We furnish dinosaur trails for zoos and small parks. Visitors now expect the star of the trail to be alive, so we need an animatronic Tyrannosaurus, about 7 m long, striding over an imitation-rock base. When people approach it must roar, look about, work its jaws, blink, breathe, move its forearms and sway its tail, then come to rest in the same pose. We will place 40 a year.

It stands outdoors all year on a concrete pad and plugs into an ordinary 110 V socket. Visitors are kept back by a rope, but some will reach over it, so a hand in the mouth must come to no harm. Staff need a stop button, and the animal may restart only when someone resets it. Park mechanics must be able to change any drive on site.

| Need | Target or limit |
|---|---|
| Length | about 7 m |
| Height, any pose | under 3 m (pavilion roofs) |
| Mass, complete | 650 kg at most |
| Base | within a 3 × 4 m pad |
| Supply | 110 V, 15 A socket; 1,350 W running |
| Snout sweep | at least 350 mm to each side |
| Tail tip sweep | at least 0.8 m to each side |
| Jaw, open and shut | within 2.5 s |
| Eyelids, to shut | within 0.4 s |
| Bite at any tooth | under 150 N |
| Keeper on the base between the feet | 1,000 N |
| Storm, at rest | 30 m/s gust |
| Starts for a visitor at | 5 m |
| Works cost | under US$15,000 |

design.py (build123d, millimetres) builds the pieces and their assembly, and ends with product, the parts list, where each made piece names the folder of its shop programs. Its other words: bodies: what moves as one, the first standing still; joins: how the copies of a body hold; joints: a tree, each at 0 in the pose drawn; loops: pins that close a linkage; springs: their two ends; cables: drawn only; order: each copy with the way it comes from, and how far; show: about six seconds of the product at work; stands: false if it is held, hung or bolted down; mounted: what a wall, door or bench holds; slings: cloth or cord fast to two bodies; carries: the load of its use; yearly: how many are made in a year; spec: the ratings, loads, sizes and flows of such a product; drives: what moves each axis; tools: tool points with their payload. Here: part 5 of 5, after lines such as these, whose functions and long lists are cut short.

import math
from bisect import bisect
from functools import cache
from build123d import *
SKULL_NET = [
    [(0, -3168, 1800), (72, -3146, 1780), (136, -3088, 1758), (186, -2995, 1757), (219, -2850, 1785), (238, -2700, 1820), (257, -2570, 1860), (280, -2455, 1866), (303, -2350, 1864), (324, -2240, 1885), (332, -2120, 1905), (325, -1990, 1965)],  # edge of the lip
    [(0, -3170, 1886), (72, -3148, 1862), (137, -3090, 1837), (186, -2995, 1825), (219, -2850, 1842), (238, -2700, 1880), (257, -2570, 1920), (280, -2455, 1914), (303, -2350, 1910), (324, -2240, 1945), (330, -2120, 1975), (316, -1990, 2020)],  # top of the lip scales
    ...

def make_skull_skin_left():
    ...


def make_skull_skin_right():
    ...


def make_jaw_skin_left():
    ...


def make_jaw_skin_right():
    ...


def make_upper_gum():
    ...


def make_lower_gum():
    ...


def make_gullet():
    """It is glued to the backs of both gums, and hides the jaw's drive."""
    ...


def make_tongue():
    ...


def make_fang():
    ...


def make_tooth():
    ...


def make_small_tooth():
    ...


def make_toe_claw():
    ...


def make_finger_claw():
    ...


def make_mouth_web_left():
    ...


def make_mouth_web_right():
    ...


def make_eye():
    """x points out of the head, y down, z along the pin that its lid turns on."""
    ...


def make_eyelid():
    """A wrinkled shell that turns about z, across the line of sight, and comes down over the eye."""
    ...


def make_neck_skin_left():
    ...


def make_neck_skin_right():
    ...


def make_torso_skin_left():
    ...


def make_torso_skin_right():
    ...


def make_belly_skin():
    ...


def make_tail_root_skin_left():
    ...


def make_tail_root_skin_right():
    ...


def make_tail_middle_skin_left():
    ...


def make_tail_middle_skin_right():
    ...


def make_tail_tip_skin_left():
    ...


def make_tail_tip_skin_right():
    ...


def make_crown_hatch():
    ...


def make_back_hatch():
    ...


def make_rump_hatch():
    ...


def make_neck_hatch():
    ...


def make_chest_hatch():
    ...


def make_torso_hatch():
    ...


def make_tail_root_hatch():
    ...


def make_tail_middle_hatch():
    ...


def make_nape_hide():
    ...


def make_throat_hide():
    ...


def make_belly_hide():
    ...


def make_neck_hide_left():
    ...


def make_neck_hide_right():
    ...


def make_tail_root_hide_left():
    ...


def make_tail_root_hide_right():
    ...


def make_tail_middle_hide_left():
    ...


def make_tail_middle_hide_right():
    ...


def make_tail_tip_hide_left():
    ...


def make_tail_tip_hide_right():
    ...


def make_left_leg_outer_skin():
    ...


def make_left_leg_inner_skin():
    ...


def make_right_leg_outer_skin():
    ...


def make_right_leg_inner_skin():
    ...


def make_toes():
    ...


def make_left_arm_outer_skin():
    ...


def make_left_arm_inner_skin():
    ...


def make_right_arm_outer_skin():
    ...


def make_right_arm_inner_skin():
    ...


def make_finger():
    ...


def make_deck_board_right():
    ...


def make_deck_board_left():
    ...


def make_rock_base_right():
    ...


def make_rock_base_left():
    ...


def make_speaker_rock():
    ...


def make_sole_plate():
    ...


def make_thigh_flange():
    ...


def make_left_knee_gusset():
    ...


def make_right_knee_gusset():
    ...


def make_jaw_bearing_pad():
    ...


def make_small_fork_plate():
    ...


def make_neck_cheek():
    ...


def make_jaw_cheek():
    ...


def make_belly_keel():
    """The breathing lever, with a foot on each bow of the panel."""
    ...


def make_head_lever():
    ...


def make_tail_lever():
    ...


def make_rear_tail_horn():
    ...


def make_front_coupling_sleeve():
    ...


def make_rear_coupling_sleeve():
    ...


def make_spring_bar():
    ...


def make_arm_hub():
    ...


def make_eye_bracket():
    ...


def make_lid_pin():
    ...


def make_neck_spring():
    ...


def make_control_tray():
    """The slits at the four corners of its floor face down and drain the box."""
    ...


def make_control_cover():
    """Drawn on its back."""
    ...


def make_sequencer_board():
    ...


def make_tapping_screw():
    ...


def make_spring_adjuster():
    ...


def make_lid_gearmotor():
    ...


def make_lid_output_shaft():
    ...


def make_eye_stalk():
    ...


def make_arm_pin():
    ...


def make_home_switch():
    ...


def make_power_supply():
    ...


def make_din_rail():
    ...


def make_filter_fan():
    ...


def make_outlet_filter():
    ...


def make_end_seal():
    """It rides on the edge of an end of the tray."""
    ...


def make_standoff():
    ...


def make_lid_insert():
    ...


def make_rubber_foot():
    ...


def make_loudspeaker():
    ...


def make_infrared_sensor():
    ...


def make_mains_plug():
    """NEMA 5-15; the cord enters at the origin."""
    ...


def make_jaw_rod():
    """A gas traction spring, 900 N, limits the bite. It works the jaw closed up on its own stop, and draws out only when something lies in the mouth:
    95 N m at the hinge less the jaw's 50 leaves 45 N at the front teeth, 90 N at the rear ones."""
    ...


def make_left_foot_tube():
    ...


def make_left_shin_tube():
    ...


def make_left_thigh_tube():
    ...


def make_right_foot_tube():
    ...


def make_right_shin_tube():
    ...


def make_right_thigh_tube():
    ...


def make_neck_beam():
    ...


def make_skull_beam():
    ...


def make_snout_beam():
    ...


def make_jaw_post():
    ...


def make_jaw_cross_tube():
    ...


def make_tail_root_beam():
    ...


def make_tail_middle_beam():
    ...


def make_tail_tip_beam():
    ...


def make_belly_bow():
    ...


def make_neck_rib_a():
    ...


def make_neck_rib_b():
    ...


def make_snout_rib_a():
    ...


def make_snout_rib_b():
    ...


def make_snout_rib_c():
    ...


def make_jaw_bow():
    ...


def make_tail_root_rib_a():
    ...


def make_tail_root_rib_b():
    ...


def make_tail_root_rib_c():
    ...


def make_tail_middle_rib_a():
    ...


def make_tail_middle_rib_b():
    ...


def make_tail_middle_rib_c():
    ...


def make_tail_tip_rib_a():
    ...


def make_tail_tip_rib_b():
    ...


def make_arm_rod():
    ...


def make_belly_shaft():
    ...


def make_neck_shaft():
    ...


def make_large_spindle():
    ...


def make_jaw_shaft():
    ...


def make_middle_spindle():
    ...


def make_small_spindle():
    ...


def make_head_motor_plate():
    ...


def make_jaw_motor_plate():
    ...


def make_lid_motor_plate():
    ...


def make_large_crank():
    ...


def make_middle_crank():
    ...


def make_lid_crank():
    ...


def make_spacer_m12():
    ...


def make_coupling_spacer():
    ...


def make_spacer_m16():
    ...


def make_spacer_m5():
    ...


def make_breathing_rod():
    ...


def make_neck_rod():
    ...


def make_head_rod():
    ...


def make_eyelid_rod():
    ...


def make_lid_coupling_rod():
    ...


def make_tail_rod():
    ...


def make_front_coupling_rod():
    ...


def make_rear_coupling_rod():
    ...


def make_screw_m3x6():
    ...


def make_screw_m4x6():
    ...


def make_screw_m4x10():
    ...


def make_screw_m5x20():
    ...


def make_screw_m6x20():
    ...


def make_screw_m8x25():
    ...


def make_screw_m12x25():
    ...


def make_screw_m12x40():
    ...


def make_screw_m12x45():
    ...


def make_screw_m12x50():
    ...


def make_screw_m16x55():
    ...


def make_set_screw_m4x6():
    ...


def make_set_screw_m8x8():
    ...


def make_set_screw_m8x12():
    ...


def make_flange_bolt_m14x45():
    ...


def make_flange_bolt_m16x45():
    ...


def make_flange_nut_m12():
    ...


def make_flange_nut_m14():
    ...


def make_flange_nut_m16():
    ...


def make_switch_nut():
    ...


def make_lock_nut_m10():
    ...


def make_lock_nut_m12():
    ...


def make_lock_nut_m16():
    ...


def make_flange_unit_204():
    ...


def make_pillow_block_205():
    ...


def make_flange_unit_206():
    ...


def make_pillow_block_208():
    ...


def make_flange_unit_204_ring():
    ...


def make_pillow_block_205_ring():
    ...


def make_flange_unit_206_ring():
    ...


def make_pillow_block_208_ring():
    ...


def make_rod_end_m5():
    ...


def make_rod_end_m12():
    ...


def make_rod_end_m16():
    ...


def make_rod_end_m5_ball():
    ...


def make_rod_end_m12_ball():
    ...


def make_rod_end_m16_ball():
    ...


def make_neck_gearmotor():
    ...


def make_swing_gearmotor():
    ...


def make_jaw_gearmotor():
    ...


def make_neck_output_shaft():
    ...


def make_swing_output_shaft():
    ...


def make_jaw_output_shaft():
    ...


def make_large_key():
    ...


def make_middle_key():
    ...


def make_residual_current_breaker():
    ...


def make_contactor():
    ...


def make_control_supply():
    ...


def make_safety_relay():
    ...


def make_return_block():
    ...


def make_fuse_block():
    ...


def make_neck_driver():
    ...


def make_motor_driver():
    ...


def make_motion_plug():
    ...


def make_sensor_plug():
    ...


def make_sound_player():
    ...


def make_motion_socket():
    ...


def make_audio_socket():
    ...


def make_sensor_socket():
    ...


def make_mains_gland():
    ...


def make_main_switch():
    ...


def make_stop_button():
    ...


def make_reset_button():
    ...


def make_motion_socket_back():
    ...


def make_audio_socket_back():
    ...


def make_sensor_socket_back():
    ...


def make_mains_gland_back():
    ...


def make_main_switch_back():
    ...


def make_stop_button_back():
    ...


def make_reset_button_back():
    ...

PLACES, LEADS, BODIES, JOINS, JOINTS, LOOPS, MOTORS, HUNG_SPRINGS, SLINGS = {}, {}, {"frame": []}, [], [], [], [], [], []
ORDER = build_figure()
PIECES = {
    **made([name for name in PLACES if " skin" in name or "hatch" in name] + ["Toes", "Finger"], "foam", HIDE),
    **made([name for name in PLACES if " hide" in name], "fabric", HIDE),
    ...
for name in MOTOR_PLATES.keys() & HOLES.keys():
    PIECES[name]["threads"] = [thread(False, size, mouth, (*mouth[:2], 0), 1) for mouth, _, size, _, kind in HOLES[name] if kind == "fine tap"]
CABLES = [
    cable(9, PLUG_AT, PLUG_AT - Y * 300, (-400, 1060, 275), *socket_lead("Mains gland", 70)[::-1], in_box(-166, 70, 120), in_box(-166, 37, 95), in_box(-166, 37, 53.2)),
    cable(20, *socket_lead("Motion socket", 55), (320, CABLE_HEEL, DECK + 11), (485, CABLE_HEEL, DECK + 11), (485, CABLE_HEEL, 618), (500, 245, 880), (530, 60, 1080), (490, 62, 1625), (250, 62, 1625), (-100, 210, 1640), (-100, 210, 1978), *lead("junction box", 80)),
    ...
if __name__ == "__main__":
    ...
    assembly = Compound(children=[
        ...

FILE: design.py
        *[place * part for part in [make_lock_nut_m12()] for place in PLACES["Lock nut M12"]],  # Lock nut M12
        *[place * part for part in [make_rod_end_m12()] for place in PLACES["Rod end M12"]],  # Rod end M12
        *[place * part for part in [make_rod_end_m12_ball()] for place in PLACES["Rod end M12 ball"]],  # Rod end M12 ball
        *[place * part for part in [make_spacer_m12()] for place in PLACES["Spacer M12"]],  # Spacer M12
        *[place * part for part in [make_screw_m12x40()] for place in PLACES["Screw M12x40"]],  # Screw M12x40
        *[place * part for part in [make_screw_m12x45()] for place in PLACES["Screw M12x45"]],  # Screw M12x45
        *[place * part for part in [make_belly_shaft()] for place in PLACES["Belly shaft"]],  # Belly shaft
        *[place * part for part in [make_belly_keel()] for place in PLACES["Belly keel"]],  # Belly keel
        *[place * part for part in [make_belly_bow()] for place in PLACES["Belly bow"]],  # Belly bow
        *[place * part for part in [make_breathing_rod()] for place in PLACES["Breathing rod"]],  # Breathing rod
        *[place * part for part in [make_neck_shaft()] for place in PLACES["Neck shaft"]],  # Neck shaft
        *[place * part for part in [make_neck_cheek()] for place in PLACES["Neck cheek"]],  # Neck cheek
        *[place * part for part in [make_spring_bar()] for place in PLACES["Spring bar"]],  # Spring bar
        *[place * part for part in [make_neck_beam()] for place in PLACES["Neck beam"]],  # Neck beam
        *[place * part for part in [make_head_motor_plate()] for place in PLACES["Head motor plate"]],  # Head motor plate
        *[place * part for part in [make_neck_rib_a()] for place in PLACES["Neck rib A"]],  # Neck rib A
        *[place * part for part in [make_neck_rib_b()] for place in PLACES["Neck rib B"]],  # Neck rib B
        *[place * part for part in [make_pillow_block_208()] for place in PLACES["Pillow block 208"]],  # Pillow block 208
        *[place * part for part in [make_pillow_block_208_ring()] for place in PLACES["Pillow block 208 ring"]],  # Pillow block 208 ring
        *[place * part for part in [make_set_screw_m8x8()] for place in PLACES["Set screw M8x8"]],  # Set screw M8x8
        *[place * part for part in [make_flange_bolt_m14x45()] for place in PLACES["Flange bolt M14x45"]],  # Flange bolt M14x45
        *[place * part for part in [make_flange_nut_m14()] for place in PLACES["Flange nut M14"]],  # Flange nut M14
        *[place * part for part in [make_neck_gearmotor()] for place in PLACES["Neck gearmotor"]],  # Neck gearmotor
        *[place * part for part in [make_neck_output_shaft()] for place in PLACES["Neck output shaft"]],  # Neck output shaft
        *[place * part for part in [make_screw_m8x25()] for place in PLACES["Screw M8x25"]],  # Screw M8x25
        *[place * part for part in [make_home_switch()] for place in PLACES["Home switch"]],  # Home switch
        *[place * part for part in [make_switch_nut()] for place in PLACES["Switch nut"]],  # Switch nut
        *[place * part for part in [make_sensor_plug()] for place in PLACES["Sensor plug"]],  # Sensor plug
        *[place * part for part in [make_large_key()] for place in PLACES["Large key"]],  # Large key
        *[place * part for part in [make_large_crank()] for place in PLACES["Large crank"]],  # Large crank
        *[place * part for part in [make_set_screw_m8x12()] for place in PLACES["Set screw M8x12"]],  # Set screw M8x12
        *[place * part for part in [make_neck_rod()] for place in PLACES["Neck rod"]],  # Neck rod
        *[place * part for part in [make_lock_nut_m16()] for place in PLACES["Lock nut M16"]],  # Lock nut M16
        *[place * part for part in [make_rod_end_m16()] for place in PLACES["Rod end M16"]],  # Rod end M16
        *[place * part for part in [make_rod_end_m16_ball()] for place in PLACES["Rod end M16 ball"]],  # Rod end M16 ball
        *[place * part for part in [make_spacer_m16()] for place in PLACES["Spacer M16"]],  # Spacer M16
        *[place * part for part in [make_screw_m16x55()] for place in PLACES["Screw M16x55"]],  # Screw M16x55
        *[place * part for part in [make_spring_adjuster()] for place in PLACES["Spring adjuster"]],  # Spring adjuster
        *[place * part for part in [make_flange_nut_m12()] for place in PLACES["Flange nut M12"]],  # Flange nut M12
        *[place * part for part in [make_neck_spring()] for place in PLACES["Neck spring"]],  # Neck spring
        *[place * part for part in [make_skull_beam()] for place in PLACES["Skull beam"]],  # Skull beam
        *[place * part for part in [make_large_spindle()] for place in PLACES["Large spindle"]],  # Large spindle
        *[place * part for part in [make_head_lever()] for place in PLACES["Head lever"]],  # Head lever
        *[place * part for part in [make_jaw_post()] for place in PLACES["Jaw post"]],  # Jaw post
        *[place * part for part in [make_jaw_bearing_pad()] for place in PLACES["Jaw bearing pad"]],  # Jaw bearing pad
        *[place * part for part in [make_snout_beam()] for place in PLACES["Snout beam"]],  # Snout beam
        *[place * part for part in [make_jaw_motor_plate()] for place in PLACES["Jaw motor plate"]],  # Jaw motor plate
        *[place * part for part in [make_lid_motor_plate()] for place in PLACES["Lid motor plate"]],  # Lid motor plate
        *[place * part for part in [make_eye_bracket()] for place in PLACES["Eye bracket"]],  # Eye bracket
        *[place * part for part in [make_snout_rib_a()] for place in PLACES["Snout rib A"]],  # Snout rib A
        *[place * part for part in [make_snout_rib_b()] for place in PLACES["Snout rib B"]],  # Snout rib B
        *[place * part for part in [make_snout_rib_c()] for place in PLACES["Snout rib C"]],  # Snout rib C
        *[place * part for part in [make_flange_unit_206()] for place in PLACES["Flange unit 206"]],  # Flange unit 206
        *[place * part for part in [make_flange_unit_206_ring()] for place in PLACES["Flange unit 206 ring"]],  # Flange unit 206 ring
        *[place * part for part in [make_swing_gearmotor()] for place in PLACES["Swing gearmotor"]],  # Swing gearmotor
        *[place * part for part in [make_swing_output_shaft()] for place in PLACES["Swing output shaft"]],  # Swing output shaft
        *[place * part for part in [make_middle_key()] for place in PLACES["Middle key"]],  # Middle key
        *[place * part for part in [make_middle_crank()] for place in PLACES["Middle crank"]],  # Middle crank
        *[place * part for part in [make_head_rod()] for place in PLACES["Head rod"]],  # Head rod
        *[place * part for part in [make_eye_stalk()] for place in PLACES["Eye stalk"]],  # Eye stalk
        *[place * part for part in [make_lock_nut_m10()] for place in PLACES["Lock nut M10"]],  # Lock nut M10
        *[place * part for part in [make_eye()] for place in PLACES["Eye"]],  # Eye
        *[place * part for part in [make_eyelid()] for place in PLACES["Eyelid"]],  # Eyelid
        *[place * part for part in [make_lid_insert()] for place in PLACES["Lid insert"]],  # Lid insert
        *[place * part for part in [make_lid_pin()] for place in PLACES["Lid pin"]],  # Lid pin
        *[place * part for part in [make_lid_gearmotor()] for place in PLACES["Lid gearmotor"]],  # Lid gearmotor
        *[place * part for part in [make_lid_output_shaft()] for place in PLACES["Lid output shaft"]],  # Lid output shaft
        *[place * part for part in [make_screw_m4x10()] for place in PLACES["Screw M4x10"]],  # Screw M4x10
        *[place * part for part in [make_lid_crank()] for place in PLACES["Lid crank"]],  # Lid crank
        *[place * part for part in [make_set_screw_m4x6()] for place in PLACES["Set screw M4x6"]],  # Set screw M4x6
        *[place * part for part in [make_eyelid_rod()] for place in PLACES["Eyelid rod"]],  # Eyelid rod
        *[place * part for part in [make_rod_end_m5()] for place in PLACES["Rod end M5"]],  # Rod end M5
        *[place * part for part in [make_rod_end_m5_ball()] for place in PLACES["Rod end M5 ball"]],  # Rod end M5 ball
        *[place * part for part in [make_spacer_m5()] for place in PLACES["Spacer M5"]],  # Spacer M5
        *[place * part for part in [make_screw_m5x20()] for place in PLACES["Screw M5x20"]],  # Screw M5x20
        *[place * part for part in [make_lid_coupling_rod()] for place in PLACES["Lid coupling rod"]],  # Lid coupling rod
        *[place * part for part in [make_jaw_shaft()] for place in PLACES["Jaw shaft"]],  # Jaw shaft
        *[place * part for part in [make_jaw_cheek()] for place in PLACES["Jaw cheek"]],  # Jaw cheek
        *[place * part for part in [make_jaw_cross_tube()] for place in PLACES["Jaw cross tube"]],  # Jaw cross tube
        *[place * part for part in [make_jaw_bow()] for place in PLACES["Jaw bow"]],  # Jaw bow
        *[place * part for part in [make_pillow_block_205()] for place in PLACES["Pillow block 205"]],  # Pillow block 205
        *[place * part for part in [make_pillow_block_205_ring()] for place in PLACES["Pillow block 205 ring"]],  # Pillow block 205 ring
        *[place * part for part in [make_jaw_gearmotor()] for place in PLACES["Jaw gearmotor"]],  # Jaw gearmotor
        *[place * part for part in [make_jaw_output_shaft()] for place in PLACES["Jaw output shaft"]],  # Jaw output shaft
        *[place * part for part in [make_jaw_rod()] for place in PLACES["Jaw rod"]],  # Jaw rod
        *[place * part for part in [make_tail_root_beam()] for place in PLACES["Tail root beam"]],  # Tail root beam
        *[place * part for part in [make_tail_lever()] for place in PLACES["Tail lever"]],  # Tail lever
        *[place * part for part in [make_rear_tail_horn()] for place in PLACES["Rear tail horn"]],  # Rear tail horn
        *[place * part for part in [make_small_fork_plate()] for place in PLACES["Small fork plate"]],  # Small fork plate
        *[place * part for part in [make_tail_root_rib_a()] for place in PLACES["Tail root rib A"]],  # Tail root rib A
        *[place * part for part in [make_tail_root_rib_b()] for place in PLACES["Tail root rib B"]],  # Tail root rib B
        *[place * part for part in [make_tail_root_rib_c()] for place in PLACES["Tail root rib C"]],  # Tail root rib C
        *[place * part for part in [make_tail_middle_beam()] for place in PLACES["Tail middle beam"]],  # Tail middle beam
        *[place * part for part in [make_middle_spindle()] for place in PLACES["Middle spindle"]],  # Middle spindle
        *[place * part for part in [make_tail_middle_rib_a()] for place in PLACES["Tail middle rib A"]],  # Tail middle rib A
        *[place * part for part in [make_tail_middle_rib_b()] for place in PLACES["Tail middle rib B"]],  # Tail middle rib B
        *[place * part for part in [make_tail_middle_rib_c()] for place in PLACES["Tail middle rib C"]],  # Tail middle rib C
        *[place * part for part in [make_flange_unit_204()] for place in PLACES["Flange unit 204"]],  # Flange unit 204
        *[place * part for part in [make_flange_unit_204_ring()] for place in PLACES["Flange unit 204 ring"]],  # Flange unit 204 ring
        *[place * part for part in [make_tail_tip_beam()] for place in PLACES["Tail tip beam"]],  # Tail tip beam
        *[place * part for part in [make_small_spindle()] for place in PLACES["Small spindle"]],  # Small spindle
        *[place * part for part in [make_tail_tip_rib_a()] for place in PLACES["Tail tip rib A"]],  # Tail tip rib A
        *[place * part for part in [make_tail_tip_rib_b()] for place in PLACES["Tail tip rib B"]],  # Tail tip rib B
        *[place * part for part in [make_screw_m6x20()] for place in PLACES["Screw M6x20"]],  # Screw M6x20
        *[place * part for part in [make_tail_rod()] for place in PLACES["Tail rod"]],  # Tail rod
        *[place * part for part in [make_front_coupling_rod()] for place in PLACES["Front coupling rod"]],  # Front coupling rod
        *[place * part for part in [make_front_coupling_sleeve()] for place in PLACES["Front coupling sleeve"]],  # Front coupling sleeve
        *[place * part for part in [make_coupling_spacer()] for place in PLACES["Coupling spacer"]],  # Coupling spacer
        *[place * part for part in [make_screw_m12x50()] for place in PLACES["Screw M12x50"]],  # Screw M12x50
        *[place * part for part in [make_rear_coupling_rod()] for place in PLACES["Rear coupling rod"]],  # Rear coupling rod
        *[place * part for part in [make_rear_coupling_sleeve()] for place in PLACES["Rear coupling sleeve"]],  # Rear coupling sleeve
        *[place * part for part in [make_motion_plug()] for place in PLACES["Motion plug"]],  # Motion plug
        *[place * part for part in [make_tail_tip_skin_left()] for place in PLACES["Tail tip skin left"]],  # Tail tip skin left
        *[place * part for part in [make_tail_tip_skin_right()] for place in PLACES["Tail tip skin right"]],  # Tail tip skin right
        *[place * part for part in [make_tail_middle_skin_left()] for place in PLACES["Tail middle skin left"]],  # Tail middle skin left
        *[place * part for part in [make_tail_middle_skin_right()] for place in PLACES["Tail middle skin right"]],  # Tail middle skin right
        *[place * part for part in [make_tail_middle_hatch()] for place in PLACES["Tail middle hatch"]],  # Tail middle hatch
        *[place * part for part in [make_tail_root_skin_left()] for place in PLACES["Tail root skin left"]],  # Tail root skin left
        *[place * part for part in [make_tail_root_skin_right()] for place in PLACES["Tail root skin right"]],  # Tail root skin right
        *[place * part for part in [make_tail_root_hatch()] for place in PLACES["Tail root hatch"]],  # Tail root hatch
        *[place * part for part in [make_neck_skin_left()] for place in PLACES["Neck skin left"]],  # Neck skin left
        *[place * part for part in [make_neck_skin_right()] for place in PLACES["Neck skin right"]],  # Neck skin right
        *[place * part for part in [make_neck_hatch()] for place in PLACES["Neck hatch"]],  # Neck hatch
        *[place * part for part in [make_torso_skin_left()] for place in PLACES["Torso skin left"]],  # Torso skin left
        *[place * part for part in [make_torso_skin_right()] for place in PLACES["Torso skin right"]],  # Torso skin right
        *[place * part for part in [make_torso_hatch()] for place in PLACES["Torso hatch"]],  # Torso hatch
        *[place * part for part in [make_chest_hatch()] for place in PLACES["Chest hatch"]],  # Chest hatch
        *[place * part for part in [make_back_hatch()] for place in PLACES["Back hatch"]],  # Back hatch
        *[place * part for part in [make_rump_hatch()] for place in PLACES["Rump hatch"]],  # Rump hatch
        *[place * part for part in [make_belly_skin()] for place in PLACES["Belly skin"]],  # Belly skin
        *[place * part for part in [make_arm_hub()] for place in PLACES["Arm hub"]],  # Arm hub
        *[place * part for part in [make_arm_rod()] for place in PLACES["Arm rod"]],  # Arm rod
        *[place * part for part in [make_left_arm_inner_skin()] for place in PLACES["Left arm inner skin"]],  # Left arm inner skin
        *[place * part for part in [make_arm_pin()] for place in PLACES["Arm pin"]],  # Arm pin
        *[place * part for part in [make_left_arm_outer_skin()] for place in PLACES["Left arm outer skin"]],  # Left arm outer skin
        *[place * part for part in [make_finger()] for place in PLACES["Finger"]],  # Finger
        *[place * part for part in [make_finger_claw()] for place in PLACES["Finger claw"]],  # Finger claw
        *[place * part for part in [make_right_arm_inner_skin()] for place in PLACES["Right arm inner skin"]],  # Right arm inner skin
        *[place * part for part in [make_right_arm_outer_skin()] for place in PLACES["Right arm outer skin"]],  # Right arm outer skin
        *[place * part for part in [make_lower_gum()] for place in PLACES["Lower gum"]],  # Lower gum
        *[place * part for part in [make_tongue()] for place in PLACES["Tongue"]],  # Tongue
        *[place * part for part in [make_small_tooth()] for place in PLACES["Small tooth"]],  # Small tooth
        *[place * part for part in [make_tooth()] for place in PLACES["Tooth"]],  # Tooth
        *[place * part for part in [make_fang()] for place in PLACES["Fang"]],  # Fang
        *[place * part for part in [make_jaw_skin_left()] for place in PLACES["Jaw skin left"]],  # Jaw skin left
        *[place * part for part in [make_jaw_skin_right()] for place in PLACES["Jaw skin right"]],  # Jaw skin right
        *[place * part for part in [make_upper_gum()] for place in PLACES["Upper gum"]],  # Upper gum
        *[place * part for part in [make_skull_skin_left()] for place in PLACES["Skull skin left"]],  # Skull skin left
        *[place * part for part in [make_gullet()] for place in PLACES["Gullet"]],  # Gullet
        *[place * part for part in [make_skull_skin_right()] for place in PLACES["Skull skin right"]],  # Skull skin right
        *[place * part for part in [make_crown_hatch()] for place in PLACES["Crown hatch"]],  # Crown hatch
        *[place * part for part in [make_mouth_web_left()] for place in PLACES["Mouth web left"]],  # Mouth web left
        *[place * part for part in [make_mouth_web_right()] for place in PLACES["Mouth web right"]],  # Mouth web right
        *[place * part for part in [make_neck_hide_left()] for place in PLACES["Neck hide left"]],  # Neck hide left
        *[place * part for part in [make_neck_hide_right()] for place in PLACES["Neck hide right"]],  # Neck hide right
        *[place * part for part in [make_tail_root_hide_left()] for place in PLACES["Tail root hide left"]],  # Tail root hide left
        *[place * part for part in [make_tail_root_hide_right()] for place in PLACES["Tail root hide right"]],  # Tail root hide right

        *[place * part for part in [make_tail_middle_hide_left()] for place in PLACES["Tail middle hide left"]],  # Tail middle hide left
        *[place * part for part in [make_tail_middle_hide_right()] for place in PLACES["Tail middle hide right"]],  # Tail middle hide right
        *[place * part for part in [make_tail_tip_hide_left()] for place in PLACES["Tail tip hide left"]],  # Tail tip hide left
        *[place * part for part in [make_tail_tip_hide_right()] for place in PLACES["Tail tip hide right"]],  # Tail tip hide right
        *[place * part for part in [make_throat_hide()] for place in PLACES["Throat hide"]],  # Throat hide
        *[place * part for part in [make_nape_hide()] for place in PLACES["Nape hide"]],  # Nape hide
        *[place * part for part in [make_belly_hide()] for place in PLACES["Belly hide"]],  # Belly hide
        *[place * part for part in [make_sole_plate()] for place in PLACES["Sole plate"]],  # Sole plate
        *[place * part for part in [make_left_foot_tube()] for place in PLACES["Left foot tube"]],  # Left foot tube
        *[place * part for part in [make_left_shin_tube()] for place in PLACES["Left shin tube"]],  # Left shin tube
        *[place * part for part in [make_left_thigh_tube()] for place in PLACES["Left thigh tube"]],  # Left thigh tube
        *[place * part for part in [make_left_knee_gusset()] for place in PLACES["Left knee gusset"]],  # Left knee gusset
        *[place * part for part in [make_thigh_flange()] for place in PLACES["Thigh flange"]],  # Thigh flange
        *[place * part for part in [make_left_leg_inner_skin()] for place in PLACES["Left leg inner skin"]],  # Left leg inner skin
        *[place * part for part in [make_screw_m12x25()] for place in PLACES["Screw M12x25"]],  # Screw M12x25
        *[place * part for part in [make_right_foot_tube()] for place in PLACES["Right foot tube"]],  # Right foot tube
        *[place * part for part in [make_right_shin_tube()] for place in PLACES["Right shin tube"]],  # Right shin tube
        *[place * part for part in [make_right_thigh_tube()] for place in PLACES["Right thigh tube"]],  # Right thigh tube
        *[place * part for part in [make_right_knee_gusset()] for place in PLACES["Right knee gusset"]],  # Right knee gusset
        *[place * part for part in [make_right_leg_inner_skin()] for place in PLACES["Right leg inner skin"]],  # Right leg inner skin
        *[place * part for part in [make_flange_bolt_m16x45()] for place in PLACES["Flange bolt M16x45"]],  # Flange bolt M16x45
        *[place * part for part in [make_flange_nut_m16()] for place in PLACES["Flange nut M16"]],  # Flange nut M16
        *[place * part for part in [make_deck_board_left()] for place in PLACES["Deck board left"]],  # Deck board left
        *[place * part for part in [make_rock_base_left()] for place in PLACES["Rock base left"]],  # Rock base left
        *[place * part for part in [make_deck_board_right()] for place in PLACES["Deck board right"]],  # Deck board right
        *[place * part for part in [make_rock_base_right()] for place in PLACES["Rock base right"]],  # Rock base right
        *[place * part for part in [make_left_leg_outer_skin()] for place in PLACES["Left leg outer skin"]],  # Left leg outer skin
        *[place * part for part in [make_toes()] for place in PLACES["Toes"]],  # Toes
        *[place * part for part in [make_toe_claw()] for place in PLACES["Toe claw"]],  # Toe claw
        *[place * part for part in [make_right_leg_outer_skin()] for place in PLACES["Right leg outer skin"]],  # Right leg outer skin
        *[place * part for part in [make_control_tray()] for place in PLACES["Control tray"]],  # Control tray
        *[place * part for part in [make_standoff()] for place in PLACES["Standoff"]],  # Standoff
        *[place * part for part in [make_power_supply()] for place in PLACES["Power supply"]],  # Power supply
        *[place * part for part in [make_screw_m4x6()] for place in PLACES["Screw M4x6"]],  # Screw M4x6
        *[place * part for part in [make_din_rail()] for place in PLACES["DIN rail"]],  # DIN rail
        *[place * part for part in [make_tapping_screw()] for place in PLACES["Tapping screw"]],  # Tapping screw
        *[place * part for part in [make_residual_current_breaker()] for place in PLACES["Residual-current breaker"]],  # Residual-current breaker
        *[place * part for part in [make_control_supply()] for place in PLACES["Control supply"]],  # Control supply
        *[place * part for part in [make_safety_relay()] for place in PLACES["Safety relay"]],  # Safety relay
        *[place * part for part in [make_contactor()] for place in PLACES["Contactor"]],  # Contactor
        *[place * part for part in [make_return_block()] for place in PLACES["Return block"]],  # Return block
        *[place * part for part in [make_sound_player()] for place in PLACES["Sound player"]],  # Sound player
        *[place * part for part in [make_fuse_block()] for place in PLACES["Fuse block"]],  # Fuse block
        *[place * part for part in [make_neck_driver()] for place in PLACES["Neck driver"]],  # Neck driver
        *[place * part for part in [make_motor_driver()] for place in PLACES["Motor driver"]],  # Motor driver
        *[place * part for part in [make_sequencer_board()] for place in PLACES["Sequencer board"]],  # Sequencer board
        *[place * part for part in [make_screw_m3x6()] for place in PLACES["Screw M3x6"]],  # Screw M3x6
        *[place * part for part in [make_motion_socket()] for place in PLACES["Motion socket"]],  # Motion socket
        *[place * part for part in [make_motion_socket_back()] for place in PLACES["Motion socket back"]],  # Motion socket back
        *[place * part for part in [make_audio_socket()] for place in PLACES["Audio socket"]],  # Audio socket
        *[place * part for part in [make_audio_socket_back()] for place in PLACES["Audio socket back"]],  # Audio socket back
        *[place * part for part in [make_sensor_socket()] for place in PLACES["Sensor socket"]],  # Sensor socket
        *[place * part for part in [make_sensor_socket_back()] for place in PLACES["Sensor socket back"]],  # Sensor socket back
        *[place * part for part in [make_mains_gland()] for place in PLACES["Mains gland"]],  # Mains gland
        *[place * part for part in [make_mains_gland_back()] for place in PLACES["Mains gland back"]],  # Mains gland back
        *[place * part for part in [make_main_switch()] for place in PLACES["Main switch"]],  # Main switch
        *[place * part for part in [make_main_switch_back()] for place in PLACES["Main switch back"]],  # Main switch back
        *[place * part for part in [make_stop_button()] for place in PLACES["Stop button"]],  # Stop button
        *[place * part for part in [make_stop_button_back()] for place in PLACES["Stop button back"]],  # Stop button back
        *[place * part for part in [make_reset_button()] for place in PLACES["Reset button"]],  # Reset button
        *[place * part for part in [make_reset_button_back()] for place in PLACES["Reset button back"]],  # Reset button back
        *[place * part for part in [make_rubber_foot()] for place in PLACES["Rubber foot"]],  # Rubber foot
        *[place * part for part in [make_filter_fan()] for place in PLACES["Filter fan"]],  # Filter fan
        *[place * part for part in [make_end_seal()] for place in PLACES["End seal"]],  # End seal
        *[place * part for part in [make_control_cover()] for place in PLACES["Control cover"]],  # Control cover
        *[place * part for part in [make_outlet_filter()] for place in PLACES["Outlet filter"]],  # Outlet filter
        *[place * part for part in [make_speaker_rock()] for place in PLACES["Speaker rock"]],  # Speaker rock
        *[place * part for part in [make_loudspeaker()] for place in PLACES["Loudspeaker"]],  # Loudspeaker
        *[place * part for part in [make_infrared_sensor()] for place in PLACES["Infrared sensor"]],  # Infrared sensor
        *[place * part for part in [make_mains_plug()] for place in PLACES["Mains plug"]],  # Mains plug
    ])

product = {
    "name": "Animatronic Tyrannosaurus, 7 m",
    "yearly": 40,
    "pieces": PIECES,
    "bodies": BODIES,
    "joins": JOINS,
    "joints": JOINTS,
    "loops": LOOPS,
    "drives": MOTORS,
    "tools": [{"on": "Skull skin left-1", "at": list(SKULL_NET[1][0]), "payload_kg": 0}],  # the snout carries nothing
    "carries": [{"on": ["Deck board middle-1"], "newtons": 1000}],  # a keeper on the deck
    "springs": HUNG_SPRINGS,
    "slings": SLINGS,  # the fabric over the joints and in the throat, and the pleated webs in the corners of the mouth
    # Mains, 110 V 12 A: plug, cord, 15 A residual-current breaker, main switch, both supplies. The cord's earth goes to the tray's stud,
    #   and from there to the power supply, the cover's stud and, by the motion cable, the frame's stud.
    # Motor rail, 24 V 62 A from the power supply, in 16 mm2: through the contactor to the fuse block, and back from the return block.
    #   Each of seven drivers has its fuse and its return (neck 6 mm2, the others 2.5), and reaches its motor by two cores of the motion cable,
    #   the junction box and a cable with a plug. It ramps the motor up, limits its current and brakes it.
    #   Rated current, limit and fuse: neck 19, 24 and 30 A; jaw 9, 11 and 15 A; head and tail 6, 8 and 10 A;
    #   arms and breathing 3, 4 and 5 A; eyelids 0.5, 1 and 2 A. That is 47 A rated, and 60 A with all at their limits.
    # Control rail, 24 V 2.5 A from the control supply, which limits itself: 1.3 A for the sound player, 0.1 A for the fan, 0.3 A for the safety relay
    #   and the contactor's coil, 0.2 A for the sequencer board, which makes its own 5 V. The board switches the drivers' run inputs and starts the sound player;
    #   it reads the infrared sensor (sensor cable), four home switches and three parking contacts (motion cable), and the safety relay.
    # Stop: both contacts of the stop button go to the safety relay, which drops the contactor. After a stop or a power cut it closes only on the reset button;
    #   meanwhile the board takes back every run input, and then it waits for a new visitor.
    "cables": CABLES,
    "order": ORDER,
    "show": [{"move": {"neck crank": 90, "head crank": 90, "jaw crank": 270, "eyelid crank": 360, "arms crank": 180, "breathing crank": 180, "tail crank": 90}, "seconds": 1.6},
             {"move": {"neck crank": 270, "head crank": 270, "jaw crank": 810, "eyelid crank": 720, "arms crank": 540, "breathing crank": 540, "tail crank": 270}, "seconds": 3.2},
             {"move": {"neck crank": 360, "head crank": 360, "jaw crank": 1080, "eyelid crank": 1080, "arms crank": 720, "breathing crank": 720, "tail crank": 360}, "seconds": 1.6}],
    "stands": False,  # its weight keeps it up, but a storm needs the ground anchors
    "mounted": [f"Anchor lug-{k + 1}" for k in range(len(PLACES["Anchor lug"]))],
    "spec": {"grams": 500000, "size": [7000, None, 2440], "volts": 110, "watts": 1350}}
